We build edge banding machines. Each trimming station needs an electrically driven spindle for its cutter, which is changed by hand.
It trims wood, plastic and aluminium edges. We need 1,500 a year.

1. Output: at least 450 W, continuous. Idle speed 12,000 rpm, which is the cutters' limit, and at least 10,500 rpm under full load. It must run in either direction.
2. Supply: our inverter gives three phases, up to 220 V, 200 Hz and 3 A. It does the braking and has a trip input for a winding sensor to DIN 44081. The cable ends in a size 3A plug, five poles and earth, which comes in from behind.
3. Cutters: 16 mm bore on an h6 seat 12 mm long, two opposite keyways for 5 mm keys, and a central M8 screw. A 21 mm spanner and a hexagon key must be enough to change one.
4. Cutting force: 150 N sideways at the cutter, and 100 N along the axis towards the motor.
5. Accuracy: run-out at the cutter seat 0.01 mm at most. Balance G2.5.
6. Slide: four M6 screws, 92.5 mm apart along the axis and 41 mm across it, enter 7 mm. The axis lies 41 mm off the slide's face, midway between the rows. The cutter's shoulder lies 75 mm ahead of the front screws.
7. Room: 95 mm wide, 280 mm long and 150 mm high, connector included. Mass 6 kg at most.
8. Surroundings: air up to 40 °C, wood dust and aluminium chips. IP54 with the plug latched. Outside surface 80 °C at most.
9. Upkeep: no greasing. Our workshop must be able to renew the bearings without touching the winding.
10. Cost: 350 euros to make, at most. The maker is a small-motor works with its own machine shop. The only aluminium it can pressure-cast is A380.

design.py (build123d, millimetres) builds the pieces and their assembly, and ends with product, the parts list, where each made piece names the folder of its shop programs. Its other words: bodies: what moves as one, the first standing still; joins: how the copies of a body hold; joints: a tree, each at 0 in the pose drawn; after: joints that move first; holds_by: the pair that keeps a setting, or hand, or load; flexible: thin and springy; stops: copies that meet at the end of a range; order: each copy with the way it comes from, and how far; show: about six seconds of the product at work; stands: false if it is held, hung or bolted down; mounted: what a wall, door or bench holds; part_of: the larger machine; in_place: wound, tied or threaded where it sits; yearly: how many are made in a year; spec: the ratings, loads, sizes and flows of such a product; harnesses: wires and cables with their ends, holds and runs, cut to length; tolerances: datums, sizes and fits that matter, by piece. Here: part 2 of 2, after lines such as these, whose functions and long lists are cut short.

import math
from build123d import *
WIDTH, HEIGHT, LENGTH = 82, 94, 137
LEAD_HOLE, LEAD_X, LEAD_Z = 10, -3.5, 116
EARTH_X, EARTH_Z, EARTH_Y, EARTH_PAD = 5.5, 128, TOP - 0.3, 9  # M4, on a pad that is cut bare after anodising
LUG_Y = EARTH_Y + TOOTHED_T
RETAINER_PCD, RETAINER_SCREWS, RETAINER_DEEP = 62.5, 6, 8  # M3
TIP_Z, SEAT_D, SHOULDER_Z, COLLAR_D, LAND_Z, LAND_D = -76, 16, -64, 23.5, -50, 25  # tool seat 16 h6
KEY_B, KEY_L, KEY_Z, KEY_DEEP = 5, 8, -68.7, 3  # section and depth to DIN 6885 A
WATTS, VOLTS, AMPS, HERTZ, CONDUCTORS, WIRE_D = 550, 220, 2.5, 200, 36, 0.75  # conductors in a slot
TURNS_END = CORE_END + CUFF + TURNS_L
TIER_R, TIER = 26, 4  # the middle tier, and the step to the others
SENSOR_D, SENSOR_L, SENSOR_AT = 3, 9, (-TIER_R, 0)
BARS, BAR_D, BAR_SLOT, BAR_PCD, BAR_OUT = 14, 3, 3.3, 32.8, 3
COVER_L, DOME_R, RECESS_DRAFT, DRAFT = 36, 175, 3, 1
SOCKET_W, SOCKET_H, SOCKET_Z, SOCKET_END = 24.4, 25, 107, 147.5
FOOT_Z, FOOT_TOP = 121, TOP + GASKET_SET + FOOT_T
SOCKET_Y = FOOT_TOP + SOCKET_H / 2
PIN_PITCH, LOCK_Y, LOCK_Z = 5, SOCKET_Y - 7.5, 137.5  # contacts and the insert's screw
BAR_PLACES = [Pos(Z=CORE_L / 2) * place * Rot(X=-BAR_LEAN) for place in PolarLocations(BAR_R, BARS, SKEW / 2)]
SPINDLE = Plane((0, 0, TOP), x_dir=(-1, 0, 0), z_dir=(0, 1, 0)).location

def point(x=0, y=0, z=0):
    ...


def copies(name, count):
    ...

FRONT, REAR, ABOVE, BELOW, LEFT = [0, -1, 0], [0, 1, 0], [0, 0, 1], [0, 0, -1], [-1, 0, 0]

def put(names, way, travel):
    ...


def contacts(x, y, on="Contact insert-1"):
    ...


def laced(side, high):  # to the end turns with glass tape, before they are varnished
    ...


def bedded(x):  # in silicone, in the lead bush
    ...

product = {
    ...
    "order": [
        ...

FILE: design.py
        {"group": "rotor", "steps": [
            {"put": ["Rotor core-1"]},
            *[put(name, list(Plane(SPINDLE * place).z_dir), 70) for name, place in zip(copies("Rotor bar", BARS), BAR_PLACES)],
            put("End ring-1", FRONT, 10),
            put("End ring-2", REAR, 10),  # then brazed, and the core's bore ground
            put("Shaft-1", FRONT, 140),  # then the core is ground on the shaft's centres, and the whole balanced with flinger and circlip on
            put("Drive key-1", ABOVE, 10),
            put("Drive key-2", BELOW, 10),
            put("Retainer-1", FRONT, 90),
            put(["Front bearing outer ring-2", "Front bearing inner ring-2"], FRONT, 90),
            put(["Front bearing outer ring-1", "Front bearing inner ring-1"], FRONT, 80),
            put("Front lock nut-1", FRONT, 60),
            put(["Rear bearing outer ring-1", "Rear bearing inner ring-1"], REAR, 40),
            put("Rear lock nut-1", REAR, 30),
            put("Nose-1", FRONT, 90),
            put(copies("Retainer screw", RETAINER_SCREWS), REAR, 15),  # crosswise, 0.6 Nm
            {"put": ["Flinger O-ring-1"], "in_place": "opened"},
            put("Flinger-1", FRONT, 50),
            put("Circlip-1", FRONT, 40)]},  # flinger and circlip go back on their balancing marks
        put("@rotor", FRONT, 170),
        put(copies("Nose screw", 4), FRONT, 25),
        put("Toothed washer-1", ABOVE, 10),
        put("Earth washer-1", ABOVE, 10),
        put("Earth screw-1", ABOVE, 15),
        put("Connector gasket-1", ABOVE, 10),
        put(["Connector housing-1", "Latch lever-1", *copies("Lever pivot", 2)], ABOVE, 20),
        put(copies("Connector screw", 2), ABOVE, 40),
        put(["Contact insert-1", "Earth contact-1"], REAR, 35),
        put("Connector screw-3", LEFT, 15),
        {"group": "shield", "steps": [
            {"put": ["Rear shield-1"]},
            put("Bearing sleeve-1", FRONT, 20),
            put("Wave spring-1", FRONT, 20)]},
        put("@shield", REAR, 45),  # with anti-fretting paste in the sleeve
        put(copies("Shield screw", 4), REAR, 25),
        {"group": "fan", "steps": [
            {"put": ["Fan bush-1"]},
            put("Fan-1", REAR, 20)]},  # moulded on
        put("@fan", REAR, 30),
        put("Fan washer-1", REAR, 10),
        put("Fan screw-1", REAR, 20),  # 4 Nm
        put("Fan cover-1", REAR, 40),
        put(copies("Cover screw", 2), REAR, 40),
    ],
    "harnesses": [
        {"name": "Motor leads", "after": "Thermistor-1",
         "ends": {"coil": {"on": "Winding-1", "by": "weld", "at": point(TIER_R, -8, TURNS_END + 1), "out": ABOVE, "row": LEFT, "pitch": TIER},
                  "socket": contacts(0, PIN_PITCH)},
         "holds": {"lacing": laced(1, 2.3), "bush": bedded(1.5)},
         "runs": [{"via": ["coil", 27, "lacing"], "cover": "sleeve"},
                  ["lacing", 39, point(5, 25, LEAD_Z - 2), "bush",
                   55, point(-2, SOCKET_Y - 4, FOOT_Z), point(3, SOCKET_Y - 2, SOCKET_Z + 5), point(0, SOCKET_Y + 8, SOCKET_Z + 6), "socket"]],
         "wires": [[net, f"coil.{k}", f"socket.{k}", f"0.75 mm2 PTFE 600 V {colour}", AMPS]
                   for k, net, colour in ((1, "U", "brown"), (2, "V", "black"), (3, "W", "grey"))]},
        {"name": "Thermistor leads", "after": "Thermistor-1",
         "ends": {"ptc": {"on": "Thermistor-1", "by": "lead", "at": point(*SENSOR_AT, TURNS_END), "out": REAR, "row": LEFT, "pitch": 1.2},
                  "socket": contacts(-PIN_PITCH / 2, -PIN_PITCH)},
         "holds": {"lacing": laced(-1, 1.3), "bush": bedded(-2.4)},
         "runs": [{"via": ["ptc", 24, "lacing", 34, "bush", 55, point(-8, SOCKET_Y + 8, SOCKET_Z + 6), "socket"], "cover": "sleeve"}],
         "wires": [[f"PTC{k}", f"ptc.{k}", f"socket.{k}", "AWG26 PTFE 600 V blue", 0.01] for k in (1, 2)]},
        {"name": "Earth lead", "after": "Earth screw-1",
         "ends": {"lug": {"on": "Toothed washer-1", "by": "ring M4", "at": point(EARTH_X, LUG_Y, EARTH_Z), "out": FRONT, "row": ABOVE},
                  "socket": contacts(PIN_PITCH, -PIN_PITCH, "Earth contact-1")},
         "runs": [["lug", 60, point(EARTH_X + 3, SOCKET_Y + 6, SOCKET_Z + 4), "socket"]],
         "wires": [["PE", "lug.1", "socket.1", "0.75 mm2 PTFE 600 V green-yellow"]]},
    ],
    "spec": {  # three phases from an inverter, which holds the fuses and the overload trip; IP54 only with the plug latched
        "volts": VOLTS, "watts": WATTS, "ip": 54, "size": [WIDTH, LENGTH + COVER_L - TIP_Z, 129], "grams": 5350,
        # The seat has two opposite keys and a central hole, where the standard's has one key
        "mates": [["Shaft-1", "keyed shaft 16", point(z=SHOULDER_Z), FRONT], ["Shaft-1", "M8"], ["Body-1", "M6"]],
        "flows": [{"of": "air", "bar": 0.005, "in": point(10, 10, LENGTH + COVER_L - 2), "out": point(31, 37, 2), "bore": 3}],  # cooling
        "loads": [{"on": "Shaft-1", "newtons": 150, "way": [1, 0, 0], "at": point(z=KEY_Z)},
                  {"on": "Shaft-1", "newtons": 100, "way": REAR, "at": point(z=SHOULDER_Z)},
                  {"joint": "spindle", "newton_metres": 2.1}],  # pull-out torque
    },
    "show": [
        {"move": {"latch": 70}, "seconds": 0.8},
        {"move": {"latch": 0}, "seconds": 0.8},
        {"move": {"spindle": 2160}, "seconds": 4.5, "steady": True},
    ],
}
